We want to build a folding four-rotor crop-spraying drone for contractors and bigger farms. They work small, wet or steep fields where a tractor can't go, and they drive between them all day in a pickup. One person has to unload it, unfold it by hand without tools, fill it, fly it and swap batteries. It must carry 30 litres, so 30 kg of liquid. With its battery and an empty tank it should weigh no more than 40 kg.

Full, it should hover for 7.5 minutes on a 51.8 V pack and draw about 9.3 kW, because that's what the customers' field chargers and generators keep up with. Folded, it has to fit in 1.2 x 0.9 m of load bed and stay under 750 mm high. Each motor's mounting must take 350 N of lift, all four at once. Spray rate is 8 L/min, with drop size set from the remote. The filler needs a clear opening of at least 100 mm. The battery comes out by hand, in gloves, and weighs 12 kg at most. It lives outdoors among spray and mud and gets washed down, so the electronics must be IP67.

Plan on 300 a year. It's a mid-priced machine: cost matters, but not so much that it comes back broken. We have our own assembly hall with saws, mills, lathes and a small electronics bench. Around us are the usual suppliers for castings, sheet metal, plastics, composites, extrusions, tube work, rubber, circuit boards and coatings, and we buy in motors, pumps, cells and sensors.

The designer's answer:

**What the rotors must lift**

The brief allows 70 kg at take-off. My own sum of the pieces comes to about 45.0 kg empty, cables and hoses included, so I size for 75.0 kg. That is 736 N, or 184 N a rotor in hover.

I want a large rotor, because induced power at a given thrust falls as diameter grows: a 900 mm rotor would need 1140/900 = 1.27 times as much as one of 1,140 mm. With the motors 1,343 mm apart across the craft and 1,517 mm along it, 1,140 mm rotors leave 203 mm between tips at the closest place.

I estimate 175 N at 2,000 rpm for 9.7 N m. Scaled to 184 N, that is 10.2 N m at about 2,050 rpm, or 2.2 kW at each shaft. A direct-drive outrunner is rated at 11 N m and 20 N m peak, against the 17.5 N m that I expect at 320 N. In hover that leaves only 8% on an estimate, so torque and winding heat must be measured on the bench. At 65 rpm/V its no-load speed on 51.8 V is 3,370 rpm, against 2,770 rpm needed for 320 N; the bench run must include the pack's sag. A smaller geared motor would add a gearbox to keep clean and lubricated in spray, so I leave it out.

**Folding arms longer than the frame's side**

Each motor stands 687 mm from its hinge, but the hinges on one side are only 491 mm apart. If all arms lay at one height, a front and a rear arm would collide when folded. Folding them down fails too: the frame's middle is 448 mm above the ground. So the front arms sit 40 mm above the rails' middle and the rear arms 40 mm below. The front pair folds back and the rear pair forward, one above the other, into sprung clips. Between the 44.45 mm tubes this leaves 35.5 mm. Each folded motor passes the opposite corner.

At 350 N the joint sees 350 x 0.687 = 240 N m. The tube leaves its socket 602 mm from the motor, where the moment is 211 N m. A 44.45 x 1.6 mm tube has a section modulus of 2,230 mm³, so the nominal stress is 95 MPa, about a fifth of the yield of 7075-T6. The hose slot in the rear tubes comes much further out, where at most 78 N m is left. Carbon tube of the same size would save about 0.19 kg an arm. I take aluminium because the tube is cross-drilled, notched and clamped, and I accept the mass.

The hinge pin is 10 mm hardened stainless steel in lined bronze bushes. Opposite it, a hand lever pulls a roller into a hook, 84.5 mm across from the pin. Peak motor torque loads that roller with 20/0.0845 = 237 N, but lift with far more: 240 N m over the 28 mm from the joint's middle to its upper edge is 8.6 kN, shared by pin and roller. An eccentric pin sets the pull, and a sprung trigger catches the lever as a second stage. Cables pass through a 32 mm bore beside the hinge, with rounded mouths, so nothing is unplugged for folding.

**A ladder with a tank through it**

The frame is 25.4 x 44.45 x 2 mm aluminium tube on milled corner blocks with bonded and screwed tenons. Welding would soften the 6061 just where the arms load it. The tank drops through the frame and hangs by its shoulder on three load cells, which weigh what is left. The battery stands ahead of it, 182 mm forward of the frame's middle, and largely balances the full tank, which lies behind the middle.

The tank is rotomoulded in HDPE: one hollow piece with pump recesses, from a mould that 300 a year can pay for. The skids are bent stainless tube. At a 35 mm bend radius the outer fibre of a 22.2 mm tube stretches by 11.1/35 = 32%, which would tear aluminium.

**Drops without nozzles**

Pressure nozzles set the drop size by orifice and pressure, so a wide range means changing tips. I use four spinning discs, two under each rear arm, whose speed the remote sets. At 12,000 rpm a 48 mm disc has a rim speed of 30 m/s. Two bought 5 L/min pumps feed them. Each pair turns a quarter on its stem before folding, so that the inner head passes the leg.

**Pieces by the thousand and by the hundred**

Blades are needed at 2,400 a year in two hands, so they are drawn as mouldings in glass-filled nylon rather than laid up. I hold the wall to about 6 mm, so the neck is wide and ribbed. Even so, this choice fails on fatigue, as the sum further down shows. The hub is one rigid block. A see-saw hub would relieve the roots in forward flight but adds a pivot that wears. Motor mounts, leg sockets and controller bases are sawn from their own extrusions and finished on the mill; this asks for one constant section each. Both halves of each arm's hinge are milled from block. Flat plates are laser-cut.

**Current, heat and water**

Fourteen 30 Ah pouch cells hold 51.8 x 30 = 1,554 Wh. Full thrust takes about 470 A; the pack's switch and its blind-mate connector are bought for 600 A for 30 s. Two busbars in the nose feed four arm cables. Each speed controller sits in a finned, gasketed case beside its motor, which keeps the phase leads short. The nose shell closes on sponge with eight screws. The motors stay open: they need the air, so their bases drain.

**Building and servicing it**

The frame, skids and nose come first, then the arms as finished units, then the tank with its pumps and meter, then the rotors, and the battery last. An arm comes off by its hinge pin and lock, but first the plugs must be taken off its lines, so that these can be drawn out of the frame's half of the hinge. Both tank caps unscrew by hand to reach their strainers. The battery drops through a funnel onto four rests and latches itself.

**Against the brief**

- Payload, 30 L: met on an estimated 34 L tank. An estimated total thrust of 1,280 N is 1.74 times the loaded weight.
- 40 kg empty: missed, at about 45.0 kg. With the battery out, 34.7 kg are left to unload, which is heavy for one person. So a ramp and a hand winch, which aren't in the model yet, must come with each craft, and nobody lifts it: two folding aluminium tracks, 2.4 m long and with raised edges, for the skids, and a braked winch for the front of the load bed, whose strap goes round the rear crossbar. Up to a bed 0.8 m high the tracks rise by about 19°, and with friction of 0.4 the strap pulls 34.7 x 9.81 x (0.33 + 0.4 x 0.94) = 240 N. Carbon arms would win back only about 0.75 kg. The milled blocks, skids and motor parts must lose 5.0 kg, and also what carbon blades add; that they can spare it and still carry 350 N a mount is not shown yet.
- 9.3 kW: missed. With about 87% drive efficiency, 8.8 kW at the shafts takes about 10.1 kW. At 70 kg it would be 10.1 x (70/75)^1.5 = 9.1 kW, barely below the limit and resting on estimates, so the draw must be measured in hover, and also while spraying, when pumps and discs add up to 2 x 90 + 4 x 60 = 420 W.
- 7.5 minutes: a draw of 10.1 kW uses 1.26 kWh, 81% of the pack. To be confirmed in flight.
- Folded size, 1,200 x 900 x 750 mm: met. The motors' rims end 1,027 mm apart, the width over blades and levers is about 740 mm, and the filler cap tops out at 668 mm.
- Folding by hand without tools: met, but the order matters. The front pair folds first and opens last, because a rear motor can't pass an open front arm. With the rear arms folded, the front ones open and the battery out, I estimate that the craft's weight lies 282 mm ahead of the frame's middle. Front legs that ran straight down would touch the ground only to 243 mm, and it would tip onto its nose. So they kick forward below the crossbar and touch to 362 mm. The 80 mm to spare are good for about 10° of slope; on steeper ground it still tips if the front pair is opened first. That stays open: a catch must keep the front pair shut until the rear one is open, and the slope at which it then tips backward must be worked out.
- 350 N a mount: the tube holds it once, as a notch factor of 3 at its socket bolt's hole gives 3 x 350 x 618/2,230 = 291 MPa, against a yield of about 500. The tube's fatigue, the hinge, the lock and the frame with all four mounts loaded at once must still be calculated; the whole arm with its hinge and lock is to be proof-loaded.
- 8 L/min: the pumps are rated at 10 together; flow through the hoses and drop size are to be tested.
- Filler, at least 100 mm: met, 111 mm inside the strainer's mouth.
- Battery, at most 12 kg: met, 10.3 kg, with a folding handle that leaves 47 mm of height at its middle for a glove.
- IP67: to be tested by immersion. How long the open motors last in mud and wash-down isn't shown, and needs an endurance run.
- Price: not costed.

The blades worry me most. The rigid hub makes their roots carry the flapping loads: I estimate 28 MPa of equivalent fatigue stress at 10 m/s, against about 31 MPa for moist nylon. That margin of 1.1 is too thin: the blades must be pressed in carbon fibre and epoxy, at a higher price. Being stiffer, they draw more of the flapping load into the hub, so the stresses in blade, hub and shaft must be calculated again. The cored and ribbed root suits moulded nylon but would cut long fibres, so it must be drawn anew as well. Fatigue, and flutter when warm and wet, need a whirl and endurance test before anyone flies near it. The controllers' current ratings are sums and need a bench run at full voltage. With four rotors, losing one loses the craft. So the flight controller must hold it inside a boundary, to 10 m/s and to 10 m above the ground, and cut all rotors when one fails; neither is in the model yet. If that takes 1 s, the craft has gone 10 m. Over ground that drops away at 30° it is then 15.8 m up, falls for 2.5 s and lands 25 m further on. That makes 35 m, and it may slide, so everyone stays at least 50 m outside the boundary while the rotors turn. A blade that breaks off could fly further still, which is one more reason to settle the blades first. Its reach must be worked out, and the 50 m widened to match, before release.

**Still open**

The model below still has the nylon blades and the full weight. It lacks the catch for the front arms, the ramp and winch, and the flight controller's boundary and rotor cut-off.

- The blades hold up its release, for safety.
- So does the weight, and with it the power, which is close to its limit even at 70 kg.

design.py (build123d, millimetres) builds the pieces and their assembly, and ends with product, the parts list, where each made piece names the folder of its shop programs. Its other words: bodies: what moves as one, the first standing still; joins: how the copies of a body hold; joints: a tree, each at 0 in the pose drawn; stops: copies that meet at the end of a range; springs: their two ends; cables: drawn only; order: each copy with the way it comes from, and how far; show: about six seconds of the product at work; carries: the load of its use; yearly: how many are made in a year; spec: the ratings, loads, sizes and flows of such a product; drives: what moves each axis; tools: tool points with their payload; balances: it walks, flies, swims or balances; tolerances: datums, sizes and fits that matter, by piece. Part 1 of 5:

FILE: design.py
"""Folding four-rotor crop sprayer, 30 L. X forward, Y left, Z up; it stands on its skids."""
import functools
import math

from build123d import *


# Frame
FRAME_X, FRAME_Z = 63, 448  # its middle
HALF_LENGTH, HALF_WIDTH = 262, 175  # to the corners, where the axes of rail, cross member and arm meet
FRONT_X, REAR_X = FRAME_X + HALF_LENGTH, FRAME_X - HALF_LENGTH
RAIL_W, RAIL_H, RAIL_R = 25.4, 44.45, 3
RAIL_WALL = 2
RAIL_TOP, RAIL_UNDER = FRAME_Z + RAIL_H / 2, FRAME_Z - RAIL_H / 2
SHOULDER, TENON_END, TENON_PLAY, TENON_TAP = 53, 102, 0.15, 2  # from the corner
RAIL_LENGTH, CROSS_LENGTH = 2 * (HALF_LENGTH - SHOULDER), 2 * (HALF_WIDTH - SHOULDER)
LEG_X = 185  # leg sockets, from the frame's middle
LEG_SCREWS = [(x, -11) for x in (-18, -6, 6, 18)]
UPPER_SCREWS = [(59, 11), (71, 11)]
LOWER_SCREWS = [(HALF_LENGTH - LEG_X + x, z) for x, z in LEG_SCREWS]
TENON_SCREWS = UPPER_SCREWS + LOWER_SCREWS
TENON_THREADS = [(x, s * z) for x, z in LOWER_SCREWS for s in (-1, 1)]  # the block fits either way up
MIDDLE_X, MIDDLE_LENGTH, MIDDLE_PORTS = 165, 2 * HALF_WIDTH - RAIL_W, [(-6, 0), (6, 0)]
CLIP_XS, CLIP_W, CLIP_OUT, CLIP_R, CLIP_WALL, CLIP_SCREWS = {-1: -121, 1: 86}, 30, 43.6, 22.8, 6, [(0, -13), (0, 1)]
CLIP_MOUTH = 44  # half the angle between its jaws
PLATE, GASKET, GASKET_FREE = 3.04, 1, 1.2  # flat gaskets, as fitted and as cut
EDGE_BREAK, BOSS_ROOT = 0.4, 0.5  # the chamfer of cut edges that a hand meets, and the radius at the foot of moulded bosses
DOWEL_PRESS = 0.015  # the seat of a pressed m6 dowel is reamed so much under size

# Arms: x runs along the arm from the frame's corner, the lock lies toward +y and the hinge toward -y
ARM_LENGTH, ARM_STEP = 702, 40  # the front arms lie a step above the rails, the rear ones a step below
HEADINGS = (-45, 45, 135, -135)  # front right, front left, rear left, rear right
TUBE_D, TUBE_WALL, TUBE_START = 44.45, 1.6, 22
BLOCK_Y, BLOCK_Z = 26, 28  # half sizes of hinge base and socket
BASE_START, JOINT_FACE, BLOCK_END, SLEEVE_END, SLEEVE_D = -44, 15, 68, 100, 51
CABLE_BORE, BELL_MOUTH, SOCKET_BORE, SOCKET_BOLT, SLEEVE_FLAT, LEAD_IN = 32, 3, 44.7, 84, 24.8, 0.6
SLEEVE_RINGS, RING_W, RING_DEPTH = (73, 95), 3, 0.5  # grooves round the sleeve
KEY_D, KEY_IN, KEY_PLAY = 4, 6, 0.04  # dowels in socket and mount enter notches in the tube's ends, and stand the rotor upright
KEY_SEAT = KEY_D - DOWEL_PRESS
BASE_BOLTS = [(x, y) for x in (-12, -36) for y in (-19.5, 19.5)]
HINGE, HINGE_D, LUG_R, KNUCKLE_Z, FOLDS = (JOINT_FACE, -38), 10, 9.5, 14, (138, 138, 138.3, 138.3)
RELIEF_D = 8.2  # for the cutter, where a lug meets the joint face
RELIEF = (JOINT_FACE, HINGE[1] + LUG_R + RELIEF_D / 2)
BUSH_D, BUSH_FLANGE, BUSH_LENGTH = 12, 1, 12
LEVER_PIN, CRANK, LEVER_SWING, LOCK_PIN_D, ROLLER_D = (46, 46.5), 16, 65, 6, 10
ROLLER = (LEVER_PIN[0] - CRANK, LEVER_PIN[1])
ROLLER_SEAT = LOCK_PIN_D - 0.025  # the roller's pin is pressed into the lever
THROW, SPIGOT_D, ECCENTRIC_D, JOURNAL_D, RUNNING_PLAY = 0.4, 6.5, 7.5, 8.5, 0.03  # the lever turns on an eccentric
JOURNAL = (LEVER_PIN[0], LEVER_PIN[1] - THROW)
HOOK_Y, HOOK_Z, SLOT_Z, LEVER_Z, LEVER_GAP, LOCK_LUG_Z, WEB_Y = 63, 7, 7.2, 12, 12.3, 20, 51.5
HINGE_GRIP, HINGE_THREAD, SPIGOT_END, SPIGOT_THREAD, GRIND_STOCK = 2 * BLOCK_Z - 2, (8, 13), -LOCK_LUG_Z - 0.1, (5, 9), 0.1
INDEX_D, INDEX_H, INDEX_CIRCLE, INDEX_HOLES = 24, 3, 18, 12  # the lever pin's head
INDEX_THREADS = (270, 230, 310)  # in the lug: one of them meets a hole of the head every 10 degrees
TRIGGER_PIN, CATCH_PIN, SMALL_PIN_D, TRIGGER_SWING = (60, 45), (60, 34), 4, 14.4
SMALL_PIN_SEAT = SMALL_PIN_D - DOWEL_PRESS
SPRING_X, SPRING_Y, SPRING_D, SPRING_WIRE, SPRING_FITTED, SPRING_FREE = 80, 38, 6, 0.6, 15.5, 20
WEB_START, HEEL_GAP = 56, 0.2  # with the lever open, the trigger's heel rests on the web

# Motor mount, motor and hub: z from the arm's axis
MOUNT_HALF, MOUNT_UNDER, MOUNT_TOP, PILOT_TOP, MOUNT_BOLT = 34, 39, 44, 47, -12
TUBE_END, MOUNT_BORE = ARM_LENGTH + MOUNT_HALF, TUBE_D + 0.05
MOTOR_SCREWS = [(x, y) for x in (-17.5, 17.5) for y in (-31.5, 31.5)]
PINCH_SCREWS, PINCH_Y, SLIT = [(-22, -29), (22, -29)], 9, 3
COVER_OPEN, COVER_END, COVER_Y, COVER_TOP, COVER_WALL, COVER_SEAT = -47, 43, 30.5, 36, 2.5, 29
COVER_PANEL, PANEL_H = [(COVER_OPEN, -31), (26, -29), (26, -20), (14, -9), (COVER_OPEN, -7)], 0.8  # raised along the cover's lower flanks
MOTOR_D, RIM_D, RIM_UNDER, RIM_TOP, NECK_D, BELL_TOP = 126, 142, 89.5, 92, 54, 100
RING_BORE, RING_UNDER, BELL_UNDER, BASE_TOP, TOWER_D, TOWER_TOP = 119, 52, 84, 53, 43, 83
RING_PRESS, RING_PIN_D, RING_PIN_Z, RING_PINS = 0.08, 2, 86.8, (0, 120, 240)  # spring pins, in holes reamed through the pressed pair, carry the torque when cold loosens the fit
STATOR_D, STATOR_Z, STATOR_H, SLOTS, POLES, AIR_GAP = 112, 58, 20, 36, 42, 0.5
BEARING_BORE, BEARING_D, BEARING_W, SPACER_H = 17, 35, 10, 14  # 6003 of ISO 15, sealed, with C3 clearance for the press fit
BEARING_PRESS, BEARING_PRELOAD = 0.03, 0.02  # the tower's bore is so much under size, and the inner spacer so much shorter than the outer
BEARING_TOP = PILOT_TOP + 2 * BEARING_W + SPACER_H
SHAFT_HEAD_D, SHAFT_HEAD_H, SHAFT_TAP, RETAINER_H, CARRIER_H = 22, 3, 14, 3, 4
STATOR_CIRCLE, VENT_CIRCLE, VENT_D, VENTS, LEAD_VENTS = 55, 100, 12, 12, (60, 90, 120)
HUB_SCREWS = [(x, y) for x in (-10.5, 10.5) for y in (-15, 15)]
HUB_UNDER, HUB_FLOOR, HUB_TOP, HUB_PLATE, HUB_Y = 108, 114, 126, 4.76, 22
BLADE_PIN, ROOT_R, ROOT_H, PIVOT_D, WASHER_H, BLADE_FOLD, CONING = 38, 17, 10, 12, 1, 101.2, 3.5
BLADE_Z = (HUB_FLOOR + HUB_TOP) / 2
ROTOR_ANGLES = (-70, 20, -46, 20)  # of each pair of blades from X
# Blade: distance from its pivot, leading edge, trailing edge, thickness, pitch, camber. The mould allows a wall of 6, so the neck is wide and ribbed
BLADE_ROWS = [(12, 15, -15, 4.8, 0, 0), (32, 17, -17, 5.5, 1, 0), (62, 24, -28, 5.9, 11, 0.8), (102, 30, -42, 5.9, 19, 2.4), (152, 33, -49, 5.9, 18.5, 3.2), (232, 29, -43, 5.9, 15.5, 3),
              (332, 22, -33, 5.9, 13, 2.4), (432, 16, -24, 5.3, 11, 1.8), (497, 9, -19, 4, 10, 1.3), (532, -2, -16, 2.2, 9.5, 0.6)]
BLADE_FORM = [(0, 0, 0), (0.04, 0.52, 0.55), (0.12, 0.9, 0.9), (0.27, 1, 1), (0.55, 0.8, 1), (0.8, 0.28, 0.96), (0.95, 0.05, 0.55), (1, 0, 0)]  # along the chord; thickness of aerofoil and of neck
ROOT_END, NECK_END = 24, 152  # the neck runs out into the aerofoil
NECK_RIBS, NECK_RIB_W = range(-15, 16, 5), 2.4  # they lead the root into the neck, and run out before its third row
ROOT_WALL, ROOT_SLOT_START, ROOT_SLOT_W = 2.8, 8, 2.2  # outboard of the eye the root is cored by slots between those ribs, so that they run unbroken under the washers
BLADE_EDGE, STOW_SKEW, SWING_SKEW = 1, 8, 45

# Speed controller: x from its middle, y from the arm's axis
ESC_AT, ESC_X, ESC_Z = 596, 50, 30
ESC_BACK, ESC_RIM, ESC_FLOOR, ESC_ROOT, ESC_FACE = 29, 34, 59, 62, 69
ESC_BOLTS, ESC_BOLT_SEAT, ESC_TAP, ACCESS_D, ESC_ENTRY, ENTRY_D = [(-14, 0), (38, 0)], 20.27, 29.4, 8.5, -37, 14
SADDLE_Z, SADDLE_GAP, SADDLE_RELIEF = 10, (3, 21), 26.2  # the saddle is cut away over the spray holder's clamp
ESC_SCREWS = [(x, z) for x in (-45, 45) for z in (-25, 25)]
ESC_FINS, ESC_FIN_PITCH, ESC_FIN_GAP = 10, 6.5, 4.2
ESC_BOARD_SCREWS, ESC_TERMINALS, STACK_H, LUG_T = [(-41, -11), (-41, 11), (41, -15), (41, 15)], [(-17, 8), (-17, -8)], 7, 1  # plus and minus carry the capacitor board
BOARD, BOARD_GAP, THERMAL_PAD = 1.6, 0.8, 1
BRIDGE_Y = ESC_FLOOR - BOARD_GAP - BOARD  # the faces of the two boards that bear their parts
BANK_Y = BRIDGE_Y - STACK_H - BOARD
ESC_PORT_Y, PHASE_PORTS, PHASE_PORT_D, PHASE_SCREWS, PHASE_TAP, PHASE_FLANGE = 52.5, (-11, 0, 11), 8, (-22.5, 22.5), 4.5, 2.5
ARM_CABLE_D = 10
COIL_START, COIL_PITCH = 100, 107  # of the lines in a rear arm

# Spray holders: z from the arm's axis
HOLDER_AT, ROD_AT, HOSE_EXIT = 608, 385, 500
CLAMP_W, CLAMP_UNDER, CLAMP_SCREW_Z, CLAMP_LUG = 15, -40, 30, 9
STEM_D, STEM_TOP, STEM_PIN_Z, STEM_FLANGE, COLLAR_TOP, COLLAR_END, SWIVEL = 12, -26, -33, -48, -98, -108, 90
STEM_PIN_D, STOP_PIN_D, LEAD_Z, HOLDER_RIB = 3, 5, -114, 2.2
STOP_PIN_SEAT = STOP_PIN_D - DOWEL_PRESS
HOLDER_TOP, HOLDER_Y, HOLDER_WALL, CROTCH = -50, 14, 2.5, -128
KEY_Y, BARB_Z = HOLDER_Y - HOLDER_WALL - 0.1, CROTCH - 10  # heads and hose tee are keyed between the shells
HEAD_X, HEAD_Z, SPLAY = 88, -155, 20
HOLDER_SCREWS = [(24, -109), (64, -141)]
HEAD_D, HEAD_LENGTH, SHROUD_D, HEAD_NECK, DISC_D = 36, 52, 56, 17, 48
HEAD_FLANGE, HEAD_MOTOR_D, HEAD_MOTOR_TOP, HEAD_MOTOR_END, HEAD_SCREW_Z, FEED_Z, DISC_SCREW_Z = 26, 26, -6, -38, -14, -43, -54.5
HEAD_TOP, HEAD_GROOVE, HEAD_STEP_D, HEAD_STEP = 5.7, 2.7, 20.5, 1  # a step under the flange bears in the shells, clear of their rounded corners
DISC_FACE, DISC_TEETH, TOOTH_GAP, GROOVE_W, GROOVE_DEPTH, GROOVE_START = -58, 36, 3.2, 1.2, 0.8, 12
FEED_RING_END, FEED_RING_H, FEED_RING_BORE, FEED_GROOVE, FEED_CIRCLE, FEED_HOLES = -52, 13.5, 14, (17, 6.2, 11.8), 20, 6  # the groove: root diameter, from, to
FEED_THREAD = 7  # the elbow's thread ends in that groove, and keeps the ring in when cold loosens its fit

# Landing gear: a skid lies in a plane that leans inward; its corners are x and the height in that plane. Its front leg kicks forward below the crossbar, so that the craft stands with only the front arms open
SKID_D, SKID_WALL, SKID_BEND, SKID_Y, LEAN, SKID_TOP = 22.225, 1.2, 35, 251, 10, 417
SKID_CORNERS = [(FRAME_X - LEG_X, SKID_TOP), (FRAME_X - LEG_X, 377), (-374, 0), (-254, 0), (-204, 87), (214, 87), (248, 0), (570, 0), (316.6, 130), (FRAME_X + LEG_X, 382), (FRAME_X + LEG_X, SKID_TOP)]
SOCKET_DEPTH, LEG_BOLTS, SOCKET_HALF, SOCKET_FLANGE, SOCKET_LENGTH = 28, (8, 20), 15.5, 4, 48
BAR_D, BAR_WALL, BAR_H, BAR_LENGTH = 19.05, 1.5, 187, 408
BAR_Y = SKID_Y - BAR_H * math.sin(math.radians(LEAN))
BAR_Z = SKID_D / 2 + BAR_H * math.cos(math.radians(LEAN))
TEE_ANGLE, TEE_WALL, TEE_GAP, TEE_FLANGE, TEE_BOLT, TEE_BOSS, TEE_SCREWS = 9, 3.2, 0.5, 4, 36, 13.5, [(-19, 0), (19.5, 21.5), (19.5, -15.5)]
SENSOR_CLAMP_W, SENSOR_BOLT_Z, SENSOR_LUG, RADAR_Y, LAMP_YS = 24, -21, 6, -44, (57, 105)
SENSOR_EAR, EAR_SCREWS = 20.5, [(-6, 16), (6, 16)]  # the clamps pinch above the crossbar
LAMP_HALF = (LAMP_YS[1] - LAMP_YS[0]) / 2

# Tank: its faces as a point and the outward direction; those that lean sideways stand on both sides
TANK_WALL, TANK_R, TANK_SEAT, TANK_FLOOR, RECESS_Y = 3.5, 14, 503, 152, 92
FILLER, FILLER_TILT, FILLER_D, FILLER_H, CAP_D, CAP_H, CAP_WALL = (-134, 0, 617), 17, 130, 28, 142, 20, 3
FILLER_MOUTH, SUMP_MOUTH, CAP_GASKET, CAP_SQUEEZE, CAP_PITCH, OUTLET_BOSS = 114, 50, 3, 1, 3, 7  # closed-cell sponge: a hand turns a cap down onto its strainer's rim
COLLAR_D, COLLAR_H, COLLAR_MOUTH = 139, 9, 119  # the threaded neck is spin-welded into this collar
SUMP_X, SUMP_D, SUMP_END, OUTLET_CAP_H, SWITCH_X = 20, 70, 130, 19, 82
OUTLET_BORE, GASKET_SEAT, THREAD_STOCK = 45, 1.2, 3.2  # the caps are moulded at the thread's minor diameter
ELBOW_D, SWITCH_TAB = 14, 19
TANK_TOP = [((0, 0, TANK_SEAT), (0, 0, -1)), ((0, 0, 616), (0, 0, 1)), ((0, 0, 616), (0.19, 0, 1)), (FILLER, (-math.tan(math.radians(FILLER_TILT)), 0, 1)),
            ((153, 0, 0), (1, 0, 0)), ((-220, 0, 0), (-1, 0, 0)), ((100, 198, 0), (-0.13, 1, 0)), ((153, 132, 0), (1, 0.7, 0)), ((-220, 74, 0), (-1, 0.9, 0)),
            ((-60, 180, 580), (0.08, 0.5, 1)), ((-160, 140, 578), (-0.3, 0.45, 1)), ((-130, 170, 523), (-0.16, 0.7, -1))]
TANK_BELLY = [((0, 0, 560), (0, 0, 1)), ((0, 0, TANK_FLOOR), (0, 0, -1)), ((148, 0, 0), (1, 0, 0)), ((-158, 0, 0), (-1, 0, 0)), ((0, 138, 0), (-0.04, 1, 0)),
              ((148, 90, 0), (1, 0.65, 0)), ((-158, 80, 0), (-1, 1.1, 0)), ((-158, 0, 235), (-1, 0, -0.62)), ((148, 0, 195), (1, 0, -0.6)), ((0, 141, 245), (0, 1, -0.42))]
PUMP_RECESS = [((0, RECESS_Y, 0), (0, -1, 0)), ((0, 175, 0), (0, 1, 0)), ((72, RECESS_Y, 0), (1, -0.2, 0)), ((-56, RECESS_Y, 0), (-1, -0.3, 0)), ((0, RECESS_Y, 352), (0, -0.3, 1)), ((0, RECESS_Y, 215), (0, -0.3, -1))]
LOAD_CELLS = [(86, -HALF_WIDTH), (86, HALF_WIDTH), (REAR_X, 0)]
CELL_TURNS, CELL_SCREWS, CELL_PLATFORM, CELL_TAP = (180, 0, 90), [(-18, -14), (18, -14)], 6, 9  # a load cell's y points outward
INSERT_D, INSERT_FLANGE = 7, 1  # M5 rivet nuts
PUMP_X, PUMP_Y, PUMP_Z, PUMP_FOOT, PUMP_SCREWS, VALVE_X = 8, 120, 248, 3, [(31, 40), (-29, 84)], -34
INLET_X, INLET_WAY = 43, (0.3, 0.45, -1)
METER_X, METER_SCREWS, METER_FOOT, METER_INLET, METER_OUTLET = -76, [(-2, -28), (-2, 28)], 3, (11, -39.6), (-18, -30)

# Battery
BATTERY_X = (MIDDLE_X + FRONT_X) / 2
CASE_X, CASE_Y, CASE_H, CASE_WALL, FIN_H, FIN_W, FIN_PITCH, FINS, FLOOR_H, FLOOR_T = 45, 105, 228, 2, 2.5, 3, 9, 17, 14, 3
CASE_PORTS = [(s * x, y) for s in (-1, 1) for x, y in ((37, -100.5), (38.5, 0), (37, 100.5))]
LID_H, LID_FLANGE, LID_WALL, LEDGE_X, LEDGE_Y, BUTTON_Y, BUTTON_D = 21, 4, 3, 68, 72, -82, 16  # the vent lies opposite the button
HANDLE_SCREWS, HANDLE_Y, HANDLE_REACH, HANDLE_D = [(0, -47), (0, 47)], 65, 49, 10
CELL_T, CELL_W, CELL_H, CELL_GAP, TAB_H = 13.1, 79, 238, 8.4, 4  # 14 pouches of 30 Ah at 450 Wh/L, in two stacks
CELL_PAD, SIDE_PAD, SWELL_PAD, PAD_H, CELL_SHEET = 2, 1.2, 9, 220, 0.3
SOCKET_SPIGOTS, SOCKET_SCREWS, SPIGOT_Z, SPIGOT_PLAY = [(-17, 10), (17, 10), (-30, 6)], [(62, -30), (62, 30)], 11, 0.3  # y and diameter: plus, minus, data
CRADLE_T, CRADLE_R, CRADLE_X, CRADLE_Y, GUIDE_W, GUIDE_DROP, GUIDE_X, GUIDE_Y = 2.28, 3, 92, 127, 30, 100, CASE_X + 0.5, CASE_Y + 0.5
CRADLE_SCREWS = [(x - BATTERY_X, y) for x in (FRONT_X, MIDDLE_X) for y in (-55, 55)]
FUNNEL_T, FUNNEL_R, FUNNEL_Y, FLARE, FLARE_W, FLARE_LENGTH = 1.9, 2, 121, 25, 50, 22  # its tongues catch a battery that is 10 off
RESTS, REST_H, DOCK_YS, DOCK_FOOT, LATCH_TRAVEL = [(x, y) for x in (-60, 60) for y in (-60, 60)], 27, (46, 28), 3, 7  # the screws of plug and latch
LID_Z = RAIL_TOP + FUNNEL_T + REST_H
CASE_UNDER, CELLS_UNDER = LID_Z - GASKET - CASE_H, FLOOR_T + CELL_PAD - FLOOR_H - GASKET

# Nose: x from the shell's rim, z from the dome camera
NOSE_X, NOSE_Z = FRONT_X + RAIL_W / 2 + PLATE + GASKET, 452
NOSE_WALL, NOSE_CORNER, NOSE_FLANGE, NOSE_TIP, EAR_TIP = 2.5, 1.5, 3, 93, 44
NOSE_MAIN = [((0, 118, 0), (0.03, 1, 0)), ((0, 0, 54), (0.05, 0, 1)), ((0, 0, -68), (0.03, 0, -1)), ((79, 40, 0), (1, 0.17, 0)), ((56, 116, 0), (1, 1, 0)),
             ((60, 40, 51), (1, 0.17, 1.6)), ((56, 40, -66), (1, 0.17, -1.3)), ((0, 118, -52), (0.05, 1, -1))]
NOSE_SPINE = [((0, 42, 0), (0.03, 1, 0)), ((0, 0, 77), (0.08, 0, 1)), ((0, 0, -75), (0.03, 0, -1)), ((NOSE_TIP, 0, 0), (1, 0, 0)), ((NOSE_TIP, 29, 0), (1, 1, 0)), ((NOSE_TIP, 0, -58), (1, 0, -1))]
NOSE_EARS = [((0, 142, 0), (0.03, 1, 0)), ((0, 0, 33), (0.03, 0, 1)), ((0, 0, -33), (0.03, 0, -1)), ((EAR_TIP, 0, 0), (1, 0, 0))]
NOSE_RIM = [(46, -84, 8), (106, -71, 8), (134, -48, 6), (144, -33, 6), (144, 33, 6), (134, 49, 6), (116, 58, 8), (42, 80, 8)]
NOSE_SCREWS = [(s * y, z) for s in (-1, 1) for y, z in ((127, 41), (127, -41), (52, 64), (50, -76))]
NOSE_GASKET, NOSE_COLLAR_D = 1.5, 6.5  # closed-cell sponge, as cut; the screws squeeze it until collars on the rim meet the plate
DOME_D, LENS_D, LENS_Z, VENT_Y, VENT_SLOT = 44, 13, 48, 128, (6, 48)
ANTENNA = (-53, -15)  # on a front hinge base
CAMERA_SCREWS, CAMERA_SEAT = [(0, -32), (0, 32)], 82
SOCKET_YS, SOCKET_Z, POWER_D, TERMINAL, BUSBAR_X, BUSBAR_W, LUG_Y = (-90, 90, 58, -58), -49, 24, 5.5, 20, 12, 14
BUSBAR_GAP, LUG_SPOT = 3.4, (-LUG_Y, 5.5)  # the lug stands on a tab, clear of the other bar
PLUG_OUTLET, PLUG_TURNS, FEED_SPOT = 32, (90, -90, -50, 50), (32, 2)  # the arm cables leave their plugs sideways; the distribution board's feed on a busbar
COMPASS_SCREWS = [(-23, 0), (23, 0)]  # on the rear member, half a metre from the main leads
BATTERY_GATE, DATA_GATE, COAX_GATE, CELL_GATE = (LUG_Y, 38), (-31, 38), (100, 39), (80, 40)  # where cables leave the nose
PUMP_GATE, VALVE_GATE, BAR_GATE = (34, -50), (17, -50), (0, -50)
PAIRED = {2.5: 2, 3: 1.7, 3.5: 2, 4: 2.1}  # two cables of a diameter pass a grommet so far from its middle
GROMMETS, GROMMET_D = [BAR_GATE, DATA_GATE] + [(s * y, z) for y, z in (BATTERY_GATE, COAX_GATE, CELL_GATE, PUMP_GATE, VALVE_GATE) for s in (-1, 1)], 12
BOARD_POSTS, POST_H = [(y, z) for y in (-70, 70) for z in (-30, 26)], 7
BOARD_PLUGS = {"busbars": (6, -17), "right heads": (-58, -19), "right pump": (-44, -19), "right valve": (-32, -19), "radar": (-20, -12), "left heads": (58, -19), "left pump": (44, -19),
               "left valve": (32, -19), "headlight": (21, -13), "flow meter": (-21, -28.5), "empty switch": (21, -28.5), "front right": (-68, 1), "front left": (68, 1),
               "rear right": (-68, -8), "rear left": (68, -8), "RTK receiver": (-56, 24), "right load cells": (-43, 24), "battery": (-30, 24), "flight controller": (0, 24), "cameras": (20, 24),
               "compass": (32, 24), "left load cells": (44, 24), "radio": (56, 24)}  # on the distribution board
DAMPERS, DAMPER_H, TRAY_T = [(y, z) for y in (-84, 84) for z in (-29, 27)], 37, 1.9

# Screws: pitch, clearance hole; head diameter, head height, key; nuts across flats, metal and whole height
PITCH = {3: 0.5, 4: 0.7, 5: 0.8, 6: 1, 8: 1.25}
CLEAR = {3: 3.4, 4: 4.5, 5: 5.5, 6: 6.6, 8: 8.5}
CAP_HEADS = {3: (5.5, 3, 2.5), 4: (7, 4, 3), 5: (8.5, 5, 4), 6: (10, 6, 5)}
BUTTON_HEADS = {2.9: (5.5, 2.4, 2), 3: (5.7, 1.65, 2), 4: (7.6, 2.2, 2.5), 4.2: (8, 3.4, 2.5), 5: (9.5, 2.75, 3), 6: (10.5, 3.3, 4), 8: (14, 4.4, 5)}
NUTS = {4: (7, 3.2, 5), 5: (8, 4.7, 6.2), 6: (10, 5.2, 7), 8: (13, 6.8, 9.2)}

WAYS = {"x": Vector(1, 0, 0), "y": Vector(0, 1, 0), "z": Vector(0, 0, 1)}
MIDDLE = [(0, 0)]


# ---------------------------------------------------------------- Sketches and features

def tan(degrees):
    return math.tan(math.radians(degrees))


def polar(radius, degrees, about=(0, 0)):
    return about[0] + radius * math.cos(math.radians(degrees)), about[1] + radius * math.sin(math.radians(degrees))


def ring_of(diameter, count, start=0):
    return [polar(diameter / 2, start + 360 * k / count) for k in range(count)]


def oblong(x0, x1, y0, y1, radius=0):
    return [(x0, y0, radius), (x1, y0, radius), (x1, y1, radius), (x0, y1, radius)]


def both_sides(half):
    """The corners of a symmetric outline from those of its right half, listed upward."""
    return [*half, *[(-p[0], *p[1:]) for p in reversed(half)]]


def inset(corners, by):
    """A counter-clockwise outline moved inward."""
    moved = []
    for before, here, after in zip(corners[-1:] + corners[:-1], corners, corners[1:] + corners[:1]):
        a, b = ((Vector(q[:2]) - Vector(p[:2])).normalized() for p, q in ((before, here), (here, after)))
        spot = Vector(here[:2]) + Vector(-a.Y - b.Y, a.X + b.X) * (by / (1 + a.dot(b)))
        moved.append((spot.X, spot.Y, max(here[2] - by * math.copysign(1, a.cross(b).Z), 0.3) if any(here[2:]) else 0))
    return moved


def broken(d, z, facing):
    """The chamfered rim of a turned face that looks up (1) or down (-1), as two corners listed downward."""
    return [(d - 2 * EDGE_BREAK, z), (d, z - facing * EDGE_BREAK)][::facing]


def level(at, axis="z"):
    """The sketch plane square to an axis: its coordinates are the other two, in the order x, y, z."""
    plane = {"x": Plane.YZ, "y": Plane.XZ, "z": Plane.XY}[axis]
    return Plane(WAYS[axis] * at, plane.x_dir, plane.z_dir)


def outline(corners, plane=Plane.XY):
    """A sketch through corners (x, y) or (x, y, radius)."""
    with BuildSketch(plane) as sketch:
        Polygon(*[p[:2] for p in corners], align=None)
        for radius in {p[2] for p in corners if any(p[2:])}:
            fillet([v for v in sketch.vertices() if any(p[2:] == (radius,) and math.dist(p[:2], (v.X, v.Y)) < 1e-4 for p in corners)], radius)
    return sketch.sketch


def circles(spots, d, plane):
    with BuildSketch(plane) as sketch:
        with Locations(*spots):
            Circle(d / 2)
    return sketch.sketch


def pad(corners, start, end, axis="z", draft=0, mode=Mode.ADD):
    """Extrudes an outline along an axis; with draft it narrows toward the end."""
    if draft:
        loft([outline(corners, level(start, axis)), outline(inset(corners, abs(end - start) * tan(draft)), level(end, axis))], ruled=True, mode=mode)
    else:
        extrude(outline(corners, level(start, axis)), end - start, dir=WAYS[axis], mode=mode)


def pocket(corners, start, end, axis="z", draft=0):
    pad(corners, start, end, axis, draft, Mode.SUBTRACT)


def boss(spots, d, start, end, axis="z", draft=0, mode=Mode.ADD):
    """Round bosses along an axis; with draft they narrow toward the end."""
    if draft:
        length, way = abs(end - start), WAYS[axis] * (end - start)
        add([Solid.make_cone(d / 2, d / 2 - length * tan(draft), length, Plane(level(start, axis).from_local_coords(spot), z_dir=way)) for spot in spots], mode=mode)
    else:
        extrude(circles(spots, d, level(start, axis)), end - start, dir=WAYS[axis], mode=mode)


def drill(spots, d, start, end, axis="z", draft=0):
    boss(spots, d, start, end, axis, draft, Mode.SUBTRACT)


def tap(spots, d, start, end, axis="z"):
    """Blind threads, with the tap drill three pitches deeper."""
    drill(spots, d, start, end, axis)
    drill(spots, d - PITCH[d], start, end + math.copysign(3 * PITCH[d], end - start), axis)


def turned(profile, mode=Mode.ADD):
    """Revolves corners (diameter, z) or (diameter, z, radius) about Z."""
    revolve(outline([(p[0] / 2, *p[1:]) for p in profile], Plane.XZ), Axis.Z, mode=mode)


def hexagon(across_flats):
    return ring_of(across_flats / math.cos(math.pi / 6), 6)


def lead_in(d, at, side):
    """Chamfers the mouth of a bore along X, in the face that looks toward this side."""
    revolve(outline([(at, 0), (at, d / 2 + LEAD_IN), (at - 2 * side * LEAD_IN, d / 2 - LEAD_IN)]), Axis.X, mode=Mode.SUBTRACT)


def bell_mouth(at, side):
    """Rounds the mouth of a cable bore, over which the lines slide when the arm folds."""
    r, inner = CABLE_BORE / 2, at - side * (BELL_MOUTH + 1)
    revolve(outline([(inner, 0), (inner, r), (at, r, BELL_MOUTH), (at, r + BELL_MOUTH + 0.5), (at + side, r), (at + side, 0)]), Axis.X, mode=Mode.SUBTRACT)


def feet(part, at, axis="z"):
    """The edges round whatever stands on the flat faces at this height."""
    floors = [face for face in part.faces().filter_by(level(at, axis)) if abs(face.center().dot(WAYS[axis]) - at) < 0.001]
    return [edge for face in floors for wire in face.inner_wires() for edge in wire.edges()]


def creases(part):
    """The edges at which two faces meet at an angle."""
    normals = {}
    for face in part.faces():
        for edge in face.edges():
            normals.setdefault(edge, []).append(face.normal_at(edge @ 0.5))
    return ShapeList(edge for edge, (first, *others) in normals.items() if any(first.get_angle(other) > 5 for other in others))


def faceted(faces, radius, wall=0, paired=True):
    """The convex body inside the faces, all edges rounded; with wall, the body that lies so far inside it."""
    with BuildPart() as body:
        Box(1600, 1600, 1600)
        for (x, y, z), (a, b, c) in faces:
            for side in (1, -1) if b and paired else (1,):
                split(bisect_by=Plane((x, side * y, z), z_dir=(a, side * b, c)).offset(-radius), keep=Keep.BOTTOM)
        offset(amount=radius - wall, kind=Kind.ARC)
    return body.part


def sleeve(bore, d, length, edge=0):
    with BuildPart() as part:
        turned(oblong(bore, d, 0, length))
        if edge:
            chamfer(part.edges().filter_by(GeomType.CIRCLE), edge)
    return part.part


# ---------------------------------------------------------------- Outlines and turned profiles that pieces and programs share

BASE_OUTSIDE = [(TOWER_D - 1, TOWER_TOP), (TOWER_D, TOWER_TOP - 0.5), (TOWER_D, BASE_TOP), *broken(RING_BORE - 2, BASE_TOP, 1), (RING_BORE - 2, RING_UNDER - 1.5), *broken(MOTOR_D, RING_UNDER - 1.5, 1)]
BASE_UNDERSIDE = [(MOTOR_D, MOUNT_TOP + 3), (MOTOR_D - 2, MOUNT_TOP + 2), (86, MOUNT_TOP + 2), (82, MOUNT_TOP)]
BASE_BORE = [(BEARING_D + 1, MOUNT_TOP), (BEARING_D - BEARING_PRESS, MOUNT_TOP + 0.5), (BEARING_D - BEARING_PRESS, BEARING_TOP), (30, BEARING_TOP), (30, TOWER_TOP)]
BELL_TOPSIDE = [(NECK_D - 1, BELL_TOP), (NECK_D, BELL_TOP - 0.5), (NECK_D, RIM_TOP + 2), (NECK_D + 4, RIM_TOP), (RIM_D - 1, RIM_TOP), (RIM_D, RIM_TOP - 0.5)]
BELL_UNDERSIDE = [*broken(RIM_D, RIM_UNDER, -1), (RING_BORE + RING_PRESS, RIM_UNDER), *broken(RING_BORE + RING_PRESS, BELL_UNDER, -1), (22, BELL_UNDER), *broken(22, BEARING_TOP, -1)]
BELL_BORE = [(BEARING_BORE, BEARING_TOP), (BEARING_BORE, BELL_TOP - 0.5), (BEARING_BORE + 1, BELL_TOP)]
SHAFT_OUTSIDE = [(BEARING_BORE - 1, PILOT_TOP + 0.5), (BEARING_BORE, PILOT_TOP + 1), (BEARING_BORE, BEARING_TOP), (BEARING_BORE + 0.04, BEARING_TOP + 1), (BEARING_BORE + 0.04, BELL_TOP),
                 (SHAFT_HEAD_D, BELL_TOP), (SHAFT_HEAD_D, BELL_TOP + SHAFT_HEAD_H - 0.5), (SHAFT_HEAD_D - 1, BELL_TOP + SHAFT_HEAD_H)]
STEM_OUTSIDE = [(STEM_D - 3.05, STEM_TOP), (STEM_D - 2.05, STEM_TOP - 0.5), (STEM_D - 2.05, CLAMP_UNDER), (22, CLAMP_UNDER), (22, STEM_FLANGE), (STEM_D, STEM_FLANGE), (STEM_D, COLLAR_TOP),
                (18, COLLAR_TOP), (18, COLLAR_END)]
HEAD_COLLAR = [*broken(HEAD_FLANGE, HEAD_TOP, 1), (HEAD_FLANGE, HEAD_GROOVE + HEAD_STEP), (HEAD_STEP_D, HEAD_GROOVE + HEAD_STEP), (HEAD_STEP_D, HEAD_GROOVE), (HEAD_NECK, HEAD_GROOVE), (HEAD_NECK, 0)]
HEAD_OUTSIDE = [(HEAD_D - 4, 0), (HEAD_D, -2), (HEAD_D, 4.5 - HEAD_LENGTH), *broken(SHROUD_D, 2 - HEAD_LENGTH, 1), *broken(SHROUD_D, -HEAD_LENGTH, -1)]
HEAD_BORE = [(HEAD_MOTOR_D + 1, -HEAD_LENGTH), (HEAD_MOTOR_D, 0.5 - HEAD_LENGTH), (HEAD_MOTOR_D, HEAD_MOTOR_TOP), (10, HEAD_MOTOR_TOP), (10, HEAD_TOP - EDGE_BREAK), (10 + 2 * EDGE_BREAK, HEAD_TOP)]
DISC_OUTSIDE = [(11, -49), (13, -50), (13, DISC_FACE + 1.5), (16, DISC_FACE), (DISC_D, DISC_FACE), (DISC_D, -60.5)]
NECK_OUTSIDE = [(COLLAR_MOUTH - 1.1, COLLAR_H - TANK_WALL), (COLLAR_MOUTH - 0.1, COLLAR_H - TANK_WALL + 0.5), (COLLAR_MOUTH - 0.1, COLLAR_H), (FILLER_D, COLLAR_H), (FILLER_D, FILLER_H)]
NECK_BORE = [(FILLER_MOUTH, COLLAR_H - TANK_WALL), (FILLER_MOUTH, FILLER_H)]
SUMP_SEAT = SUMP_END - TANK_FLOOR
SUMP_OUTSIDE = [(SUMP_MOUTH - 1.1, SUMP_SEAT - TANK_WALL), (SUMP_MOUTH - 0.1, SUMP_SEAT - TANK_WALL + 0.5), (SUMP_MOUTH - 0.1, SUMP_SEAT), (SUMP_D, SUMP_SEAT), (SUMP_D, 0)]
SUMP_BORE = [(OUTLET_BORE, SUMP_SEAT - TANK_WALL), (OUTLET_BORE, 0)]
BLADE_PINS = [(BLADE_PIN, 0), (-BLADE_PIN, 0)]
HUB_OUTLINE = both_sides([(14, -26, 30), (BLADE_PIN + 17, -15, 14), (BLADE_PIN + 17, 15, 14), (14, 26, 30)])
HUB_CHEEKS, CHEEK_EYE, CHEEK_BLEND = both_sides([(7, -30, 2), (10, -18), (10, 18), (7, 30, 2)]), 6, 5
ESC_OUTLINE = oblong(-ESC_X, ESC_X, -ESC_Z, ESC_Z, 5)
ESC_ROOM = both_sides([(ESC_X - 13, 3 - ESC_Z, 5), (ESC_X - 3, 12 - ESC_Z, 5), (ESC_X - 3, ESC_Z - 12, 5), (ESC_X - 13, ESC_Z - 3, 5)])
CASE_OUTLINE = oblong(-CASE_X, CASE_X, -CASE_Y, CASE_Y, 7)
CASE_ROOM, FLOOR_ROOM = (both_sides([(x, -y, r) for x, y, r in half] + half[::-1]) for corner in (1, 3.3) for side in [CASE_X - FIN_H - CASE_WALL]
                         for half in [[(32, 102.5, corner), (32, 96.6, 2), (side, 96.6, corner), (side, 3.8, corner), (34.5, 3.8, 2.5)]])
LID_DOME = both_sides([(24, -101, 8), (41, -82, 8), (41, -7, 5.5), (33, -5.5, 3), (33, 5.5, 3), (41, 7, 5.5), (41, 82, 8), (24, 101, 8)])
HOSE_SLOT = oblong(HOSE_EXIT - 21, HOSE_EXIT + 21, -9, 9, 6)
DOCK_SCREWS = [(x - BATTERY_X, s * y) for x, y in zip((FRONT_X, MIDDLE_X), DOCK_YS) for s in (-1, 1)]
BOARD_OUTLINE = oblong(-75, 75, -34, 30, 3)
FILLER_AT = Pos(FILLER) * Rot(0, -FILLER_TILT, 0)
CELL_TOPS = [Pos(*spot, TANK_SEAT) * Rot(0, 0, turn) for spot, turn in zip(LOAD_CELLS, CELL_TURNS)]
STOP_PIN = Plane((0, 0, (COLLAR_TOP + COLLAR_END) / 2), z_dir=(*polar(1, SWIVEL / 2), 0))


# ---------------------------------------------------------------- Frame

RAIL_SECTION = oblong(-RAIL_W / 2, RAIL_W / 2, -RAIL_H / 2, RAIL_H / 2, RAIL_R)


def rail_holes(side):
    """Diameter, axis, wall and places of the holes in the rail on the right (-1) or left (1)."""
    ends = [(s * (HALF_LENGTH - a), z) for s in (-1, 1) for a, z in TENON_SCREWS]
    clips = [(CLIP_XS[s], -s * z) for s in (-1, 1) for _, z in CLIP_SCREWS]
    ports = [(MIDDLE_X - FRAME_X + x, z) for x, z in MIDDLE_PORTS]
    cell = [(LOAD_CELLS[0][0] - FRAME_X, 0)]
    return [(CLEAR[4], "y", side * RAIL_W / 2, ends), (3.3, "y", side * RAIL_W / 2, clips), (8, "y", side * RAIL_W / 2, ports),
            (CLEAR[4], "y", -side * RAIL_W / 2, ports), (CLEAR[5], "z", RAIL_H / 2, cell), (10, "z", -RAIL_H / 2, cell)]


def cross_holes(end):
    """The same for the rear (-1) or front (1) cross member."""
    ends = (CLEAR[4], "x", end * RAIL_W / 2, [(s * (HALF_WIDTH - a), z) for s in (-1, 1) for a, z in TENON_SCREWS])
    if end < 0:
        return [ends, (CLEAR[5], "z", RAIL_H / 2, MIDDLE), (10, "z", -RAIL_H / 2, MIDDLE), (3.3, "x", -RAIL_W / 2, COMPASS_SCREWS)]
    return [ends, *battery_holes(0)]


def battery_holes(k):
    return [(INSERT_D, "z", RAIL_H / 2, [(0, s * DOCK_YS[k]) for s in (-1, 1)]), (3.3, "z", -RAIL_H / 2, [(0, y) for _, y in CRADLE_SCREWS[:2]])]


def frame_tube(length, along, holes, voids=(inset(RAIL_SECTION, RAIL_WALL),)):
    with BuildPart() as part:
        pad(RAIL_SECTION, -length / 2, length / 2, along)
        for void in voids:
            pocket(void, -length / 2, length / 2, along)
        for d, axis, wall, spots in holes:
            drill(spots, d, wall, wall - math.copysign(RAIL_WALL + 1, wall), axis)
    return part.part


def make_right_rail():
    return frame_tube(RAIL_LENGTH, "x", rail_holes(-1))


def make_left_rail():
    return frame_tube(RAIL_LENGTH, "x", rail_holes(1))


def make_front_member():
    return frame_tube(CROSS_LENGTH, "y", cross_holes(1))


def make_rear_member():
    return frame_tube(CROSS_LENGTH, "y", cross_holes(-1))


def make_middle_member():
    # An extrusion between tank and battery, with two screw ports in its web
    x, z = RAIL_W / 2 - RAIL_WALL, RAIL_H / 2 - RAIL_WALL
    with BuildPart() as part:
        add(frame_tube(MIDDLE_LENGTH, "y", battery_holes(1), [oblong(-x, x, 4, z, 1.5), oblong(-x, x, -z, -4, 1.5)]))
        drill(MIDDLE_PORTS, 4 - PITCH[4], -MIDDLE_LENGTH / 2, MIDDLE_LENGTH / 2, "y")
        for s in (-1, 1):
            drill(MIDDLE_PORTS, 4, s * MIDDLE_LENGTH / 2, s * (MIDDLE_LENGTH / 2 - 12), "y")
    return part.part


def on_corner(x, y):
    """An arm's x and y in the corner block, whose tenons lie along X and Y."""
    return (y - x) / math.sqrt(2), (-y - x) / math.sqrt(2)


def make_corner_block():
    w, seat = RAIL_W / 2, BLOCK_Y + 0.1
    side, top = w - RAIL_WALL - TENON_PLAY, RAIL_H / 2 - RAIL_WALL - 2 * TENON_PLAY
    with BuildPart() as part:
        pad([(-w, 2, 6), (2, -w, 6), (SHOULDER, -w), (SHOULDER, w), (w, SHOULDER), (-w, SHOULDER)], -RAIL_H / 2, RAIL_H / 2)
        for along, across in ("xy", "yx"):
            pad(oblong(-side, side, -top, top, 1), SHOULDER, TENON_END, along)
            tap(TENON_THREADS, 4, -w, TENON_TAP, across)
        pocket([on_corner(x, y) for x, y, _ in oblong(-60, 20, -seat, seat)], ARM_STEP - BLOCK_Z, RAIL_H / 2)
        drill([on_corner(*bolt) for bolt in BASE_BOLTS], CLEAR[6], -RAIL_H / 2, RAIL_H / 2)
        drill([on_corner(-22, 0)], 25, -RAIL_H / 2, RAIL_H / 2)  # saves weight
    return part.part


def make_arm_clip():
    """Hard TPU, Shore 74 D: it springs round the folded arm. It stands on the rail's outer face, y outward."""
    centre, outer = (CLIP_OUT, ARM_STEP), CLIP_R + CLIP_WALL
    with BuildPart() as part:
        boss([centre], 2 * outer, 0, CLIP_W / 2, "x", draft=1)
        pad([(-1, -20), (CLIP_WALL + 0.3, -20), (CLIP_WALL + 0.3, 9), (40, 13), (40, 18), (CLIP_WALL + 0.3, 14), (CLIP_WALL + 0.3, 21), (22, 45), (18, 48), (-1, 21)], 0, CLIP_W / 2, "x", draft=1)
        drill([centre], 2 * CLIP_R, 0, CLIP_W / 2, "x", draft=-1)
        pocket([centre, polar(90, -CLIP_MOUTH, centre), (120, ARM_STEP), polar(90, CLIP_MOUTH, centre)], 0, CLIP_W / 2, "x", draft=-1)
        mirror(about=Plane.YZ)
        split(bisect_by=Plane.XZ, keep=Keep.BOTTOM)
        drill(CLIP_SCREWS, CLEAR[4], 0, CLIP_WALL + 1, "y")
        drill(CLIP_SCREWS, 9, CLIP_WALL, CLIP_WALL + 1, "y")
    return part.part


# ---------------------------------------------------------------- Arm hinge and lock

def make_hinge_base():
    """The fixed half: two lugs for the hinge pin, and the hook that the lock's roller pulls on. The roller runs up a ramp and over a crest into its seat."""
    groove, tip, flank = ROLLER_D + 0.3, LEVER_PIN[0] - ECCENTRIC_D / 2 - THROW - 0.3, ROLLER[0] + ROLLER_D / 2
    back, crest, fork = flank - groove, flank - 0.03, KNUCKLE_Z + BUSH_FLANGE + 0.1
    with BuildPart() as part:
        pad([(BASE_START, -BLOCK_Y, 6), (JOINT_FACE, -BLOCK_Y), (JOINT_FACE, BLOCK_Y), (BASE_START, BLOCK_Y, 6)], -BLOCK_Z, BLOCK_Z)
        pad([(-12, -20), (-12, -BLOCK_Y), (-3, -BLOCK_Y, 7), polar(LUG_R, 212, HINGE), HINGE, (JOINT_FACE, -20)], -BLOCK_Z, BLOCK_Z)
        boss([HINGE], 2 * LUG_R, -BLOCK_Z, BLOCK_Z)
        pocket(oblong(-20, 30, -50, -BLOCK_Y), -fork, fork)
        pad([(-22, 20), (JOINT_FACE, 20), (JOINT_FACE, 31, 4.2), (back, 38, 3), (back, ROLLER[1]), (crest, ROLLER[1]), (crest, 44, 6), (38, 40, 1.5), (tip, 40, 1.5),
             (tip, HOOK_Y, 5), (20, HOOK_Y, 8), (-14, BLOCK_Y, 7), (-22, BLOCK_Y)], -HOOK_Z, HOOK_Z)
        drill([(flank - groove / 2, ROLLER[1])], groove, -HOOK_Z, HOOK_Z)
        drill(MIDDLE, CABLE_BORE, BASE_START, JOINT_FACE, "x")
        for face, side in ((BASE_START, -1), (JOINT_FACE, 1)):
            bell_mouth(face, side)
        drill([HINGE], HINGE_D, -BLOCK_Z, BLOCK_Z)
        drill([RELIEF], RELIEF_D, -BLOCK_Z, BLOCK_Z)
        for s in (-1, 1):
            tap(BASE_BOLTS, 6, s * BLOCK_Z, s * (BLOCK_Z - 13))
    return part.part

def make_arm_socket():
    """The moving half: the tube is bonded and bolted in it."""
    corner = 5
    with BuildPart() as part:
        pad(both_sides([(BLOCK_Y - corner, -BLOCK_Z), (BLOCK_Y, corner - BLOCK_Z), (BLOCK_Y, BLOCK_Z - corner), (BLOCK_Y - corner, BLOCK_Z)]), JOINT_FACE, BLOCK_END, "x")
        boss(MIDDLE, SLEEVE_D, BLOCK_END, SLEEVE_END, "x")
        pad([(JOINT_FACE, -24), HINGE, polar(LUG_R, -52, HINGE), (46, -BLOCK_Y, 7), (54, -BLOCK_Y), (54, -24)], -KNUCKLE_Z, KNUCKLE_Z)
        boss([HINGE], 2 * LUG_R, -KNUCKLE_Z, KNUCKLE_Z)
        pad([(22, 24), (BLOCK_END, 24), (BLOCK_END, 35, 5), polar(8, 45, LEVER_PIN), polar(8, 160, LEVER_PIN), (30, BLOCK_Y, 7), (22, BLOCK_Y)], -LOCK_LUG_Z, LOCK_LUG_Z)
        boss([LEVER_PIN], 16, -LOCK_LUG_Z, LOCK_LUG_Z)
        pocket(oblong(JOINT_FACE, BLOCK_END, BLOCK_Y, 60), -LEVER_GAP, LEVER_GAP)
        drill([JOURNAL], JOURNAL_D, 0, BLOCK_Z)
        drill(MIDDLE, CABLE_BORE, JOINT_FACE, TUBE_START, "x")
        drill(MIDDLE, SOCKET_BORE, TUBE_START, SLEEVE_END, "x")
        bell_mouth(JOINT_FACE, -1)
        lead_in(SOCKET_BORE, SLEEVE_END, 1)
        for x in SLEEVE_RINGS:
            revolve(outline(oblong(x - RING_W / 2, x + RING_W / 2, SLEEVE_D / 2 - RING_DEPTH, SLEEVE_D / 2 + 1)), Axis.X, mode=Mode.SUBTRACT)
        drill([(TUBE_START + KEY_IN, 0)], KEY_SEAT, 0, BLOCK_Y, "y")
        drill([polar(INDEX_CIRCLE / 2, angle, JOURNAL) for angle in INDEX_THREADS], 3, 0, LOCK_LUG_Z)
        for spot, d in ((HINGE, BUSH_D), (RELIEF, RELIEF_D), (JOURNAL, SPIGOT_D), (CATCH_PIN, SMALL_PIN_SEAT), ((SOCKET_BOLT, 0), CLEAR[5])):
            drill([spot], d, -BLOCK_Z, BLOCK_Z)
        for s in (-1, 1):
            drill([(SOCKET_BOLT, 0)], 11, s * SLEEVE_FLAT, s * BLOCK_Z)
    return part.part


def threaded_end(d, z, size, length):
    """From a pin's shoulder down: lead-in, relief and thread."""
    core = size - 1.4 * PITCH[size]
    return [(d, z + 0.2), (d - 0.4, z), (core, z), (core, z - 2), (size, z - 2), (size, z + 0.7 * PITCH[size] - length), (core, z - length), (0, z - length)]


def make_hinge_pin():
    # Hardened and ground: full thrust bends it with 340 MPa
    with BuildPart() as part:
        turned([(0, 3.5), (15, 3.5), (16, 3), (16, 0), (HINGE_D - RUNNING_PLAY, 0), *threaded_end(HINGE_D - RUNNING_PLAY, -HINGE_GRIP, *HINGE_THREAD)])
        for s in (-1, 1):
            pocket(oblong(-9, 9, s * 6.5, s * 9), 0, 4)  # spanner flats
    return part.part


def make_lever_pin(stock=0):
    # Turned by its flats until the lock draws the joint faces tight, then locked by a screw through its head; its nut only keeps it in
    head, (big, eccentric, small) = LOCK_LUG_Z + INDEX_H, (d - RUNNING_PLAY + 2 * stock for d in (JOURNAL_D, ECCENTRIC_D, SPIGOT_D))
    with BuildPart() as part:
        turned([(0, head + 4), (9, head + 4), (10, head + 3.5), (10, head), *broken(INDEX_D, head, 1), *broken(INDEX_D, LOCK_LUG_Z, -1), (big, LOCK_LUG_Z), (big, LEVER_GAP), (0, LEVER_GAP)])
        boss([(0, THROW)], eccentric, -LEVER_Z, LEVER_GAP)
        turned([(0, -LEVER_Z), (small, -LEVER_Z), *threaded_end(small, SPIGOT_END, *SPIGOT_THREAD)])
        drill(ring_of(INDEX_CIRCLE, INDEX_HOLES), 3.1, LOCK_LUG_Z, head)
        for s in (-1, 1):
            pocket(oblong(-6, 6, s * 4, s * 6), head + 0.5, head + 4)
    return part.part


def make_lock_lever():
    # Two cheeks straddle the hook; the handle's web covers the trigger
    back = WEB_Y + 3
    with BuildPart() as part:
        pad([polar(6, 263, ROLLER), (LEVER_PIN[0], 38.5, 8), (72, 38.5, 20), (122, 47, 3), (122, back, 3), (LEVER_PIN[0], back, 8), polar(6, 97, ROLLER)], -LEVER_Z, LEVER_Z)
        boss([ROLLER], 12, -LEVER_Z, LEVER_Z)
        pocket([(20, 30), (125, 30), (125, WEB_Y), (WEB_START, WEB_Y), (WEB_START, 60), (20, 60)], -SLOT_Z, SLOT_Z)
        for spot, d in ((ROLLER, ROLLER_SEAT), (LEVER_PIN, ECCENTRIC_D), (TRIGGER_PIN, SMALL_PIN_SEAT)):
            drill([spot], d, -LEVER_Z, LEVER_Z)
        fillet([e for e in part.edges().filter_by(Axis.Y) if abs(e.center().X - WEB_START) < 0.1], 3.5)
        drill([(SPRING_X, 0)], SPRING_D + 0.5, WEB_Y, SPRING_Y + SPRING_FITTED, "y")
    return part.part


def make_trigger():
    # Its beak hooks under the catch pin, in line with its pivot; a finger lifts its tail against the spring
    throat, beak = CATCH_PIN[0] + SMALL_PIN_D / 2, CATCH_PIN[1] - SMALL_PIN_D / 2 - 0.1
    with BuildPart() as part:
        pad([(54, WEB_Y - HEEL_GAP, 1), (58, WEB_Y - HEEL_GAP), (64, 50, 4), (70, 42, 3), (100, 41.6, 1), (100, 36, 2), (71, 35.5, 3), (68, 28.5, 2), (62, 28.5, 1), (58.8, 31.3), (58.8, beak),
             (throat, beak, 1.7), (throat, 38, 3), (55, 41, 3)], -HOOK_Z, HOOK_Z)
        drill([TRIGGER_PIN], SMALL_PIN_D + 0.1, -HOOK_Z, HOOK_Z)
        drill([(SPRING_X, 0)], SPRING_D + 1, SPRING_Y, 43, "y")
    return part.part


def make_roller():
    return sleeve(LOCK_PIN_D + 0.1, ROLLER_D, 2 * HOOK_Z, 0.3)


def make_trigger_spring():
    return sleeve(SPRING_D - 2 * SPRING_WIRE, SPRING_D, SPRING_FITTED)


def arm_tube(under=0):
    """under: the side in z on which a rear arm lets out its hose and carries its radio rod."""
    screws, notch, depth = [(ESC_AT + x, z) for x, z in ESC_BOLTS], (KEY_D + KEY_PLAY) / 2, KEY_IN + KEY_D
    with BuildPart() as part:
        boss(MIDDLE, TUBE_D, TUBE_START, TUBE_END, "x")
        drill(MIDDLE, TUBE_D - 2 * TUBE_WALL, TUBE_START, TUBE_END, "x")
        drill([(SOCKET_BOLT, 0)], CLEAR[5], -TUBE_D, TUBE_D)
        drill([(ARM_LENGTH + MOUNT_BOLT, 0), *screws], CLEAR[4], -TUBE_D, TUBE_D, "y")
        drill(screws, ACCESS_D, 0, -TUBE_D, "y")  # the controller's screws go in here, and clamp one wall only
        drill([(ESC_AT + ESC_ENTRY, 0)], ENTRY_D + 0.5, 0, TUBE_D, "y")
        for end in (TUBE_START, TUBE_END):
            pocket(oblong(end - depth, end + depth, -notch, notch, 1.7), 0, TUBE_D, "y")
        if under:
            pocket(HOSE_SLOT, 0, under * TUBE_D)
            drill([(ROD_AT, 0)], 8, 0, under * TUBE_D)
    return part.part


def make_edge_grommet():
    # Lines the slot where hose and lead leave a rear tube
    bore = TUBE_D - 2 * TUBE_WALL
    with BuildPart() as part:
        pad(inset(HOSE_SLOT, -1.5), 0, -TUBE_D)
        boss(MIDDLE, TUBE_D + 2, TUBE_START, TUBE_END, "x", mode=Mode.INTERSECT)
        drill(MIDDLE, bore - 2, TUBE_START, TUBE_END, "x")
        pocket(inset(HOSE_SLOT, 1), 0, -TUBE_D)
        add(arm_tube(-1), mode=Mode.SUBTRACT)
    return part.part


def make_front_tube():
    return arm_tube()


def make_left_rear_tube():
    return arm_tube(-1)


def make_right_rear_tube():
    return arm_tube(1)


# ---------------------------------------------------------------- Motor mount and motor

def mount_profile():
    """The extrusion that the mount is cut from."""
    with BuildPart() as part:
        pad(both_sides([(PINCH_Y, -33, 1), (PINCH_Y, -25, 1), (12, -25, 1), (BLOCK_Y, -11, 4), (BLOCK_Y, MOUNT_UNDER, 0.5), (38, MOUNT_UNDER, 1), (38, PILOT_TOP + 0.5)]), -MOUNT_HALF, MOUNT_HALF, "x")
        drill(MIDDLE, MOUNT_BORE, -MOUNT_HALF, MOUNT_HALF, "x")
        pocket(both_sides([(9, 26, 10), (22, 16, 1.5), (22, 39, 3)]), -MOUNT_HALF, MOUNT_HALF, "x")
    return part.part


def make_motor_mount():
    # A slit clamp; its pilot centres the motor and backs the lower bearing
    with BuildPart() as part:
        add(mount_profile())
        split(bisect_by=level(MOUNT_TOP), keep=Keep.BOTTOM)
        pocket(oblong(-SLIT / 2, SLIT / 2, -34, 0), -MOUNT_HALF, MOUNT_HALF, "x")
        boss(MIDDLE, BEARING_D - 0.1, MOUNT_TOP, PILOT_TOP - 0.2)
        drill(MIDDLE, 29, 36, PILOT_TOP)
        drill(MOTOR_SCREWS, CLEAR[5], MOUNT_UNDER, MOUNT_TOP)
        drill([(MOUNT_BOLT, 0)], CLEAR[4], -BLOCK_Y, BLOCK_Y, "y")
        drill([(MOUNT_HALF - KEY_IN, 0)], KEY_SEAT, -BLOCK_Y, BLOCK_Y, "y")
        lead_in(MOUNT_BORE, -MOUNT_HALF, -1)
        drill(PINCH_SCREWS, CLEAR[4], 0, PINCH_Y, "y")
        drill(PINCH_SCREWS, 4, 0, -PINCH_Y, "y")
    return part.part


def cover_body(wall=0):
    lean = tan(1)
    faces = [((COVER_OPEN, COVER_Y, 0), (lean, 1, 0)), ((COVER_OPEN, 0, -38), (lean, 0, -1)), ((COVER_OPEN, COVER_Y, -22), (2 * lean, 1, -0.7)), ((COVER_END, 0, 0), (1, 0, 0)),
             ((COVER_END, 23.5, 0), (1, 1, 0)), ((COVER_OPEN - 20, 0, 0), (-1, 0, 0)), ((0, 0, 60), (0, 0, 1))]
    with BuildPart() as body:
        add(faceted(faces, 4, wall))
        split(bisect_by=level(COVER_OPEN, "x"))
        split(bisect_by=Plane((COVER_OPEN, 0, COVER_TOP), z_dir=(tan(3), 0, 1)), keep=Keep.BOTTOM)
    return body.part


def make_mount_cover():
    with BuildPart() as part:
        add(cover_body(-PANEL_H))
        pad(COVER_PANEL, -COVER_Y - 1, COVER_Y + 1, "y", mode=Mode.INTERSECT)
        add(cover_body())
        add(cover_body(COVER_WALL), mode=Mode.SUBTRACT)
        for s in (-1, 1):
            ends = ((MOUNT_BOLT - 6, 0.5, 2.5, 3.5), (MOUNT_HALF + 3, 0, 1.5, 4.2))
            loft([outline(oblong(s * (BLOCK_Y + face), s * (BLOCK_Y + root), -z, z), level(x, "x")) for x, face, root, z in ends], ruled=True)  # a rib that seats on the mount
            drill([(MOUNT_BOLT, 0)], 10, s * COVER_SEAT, s * (COVER_Y + 1), "y")
        drill([(MOUNT_BOLT, 0)], CLEAR[4], -COVER_Y, COVER_Y, "y")
        pocket(oblong(-14, 14, 17, 25, 3.5), COVER_END - COVER_WALL - 0.5, COVER_END, "x")
    return part.part
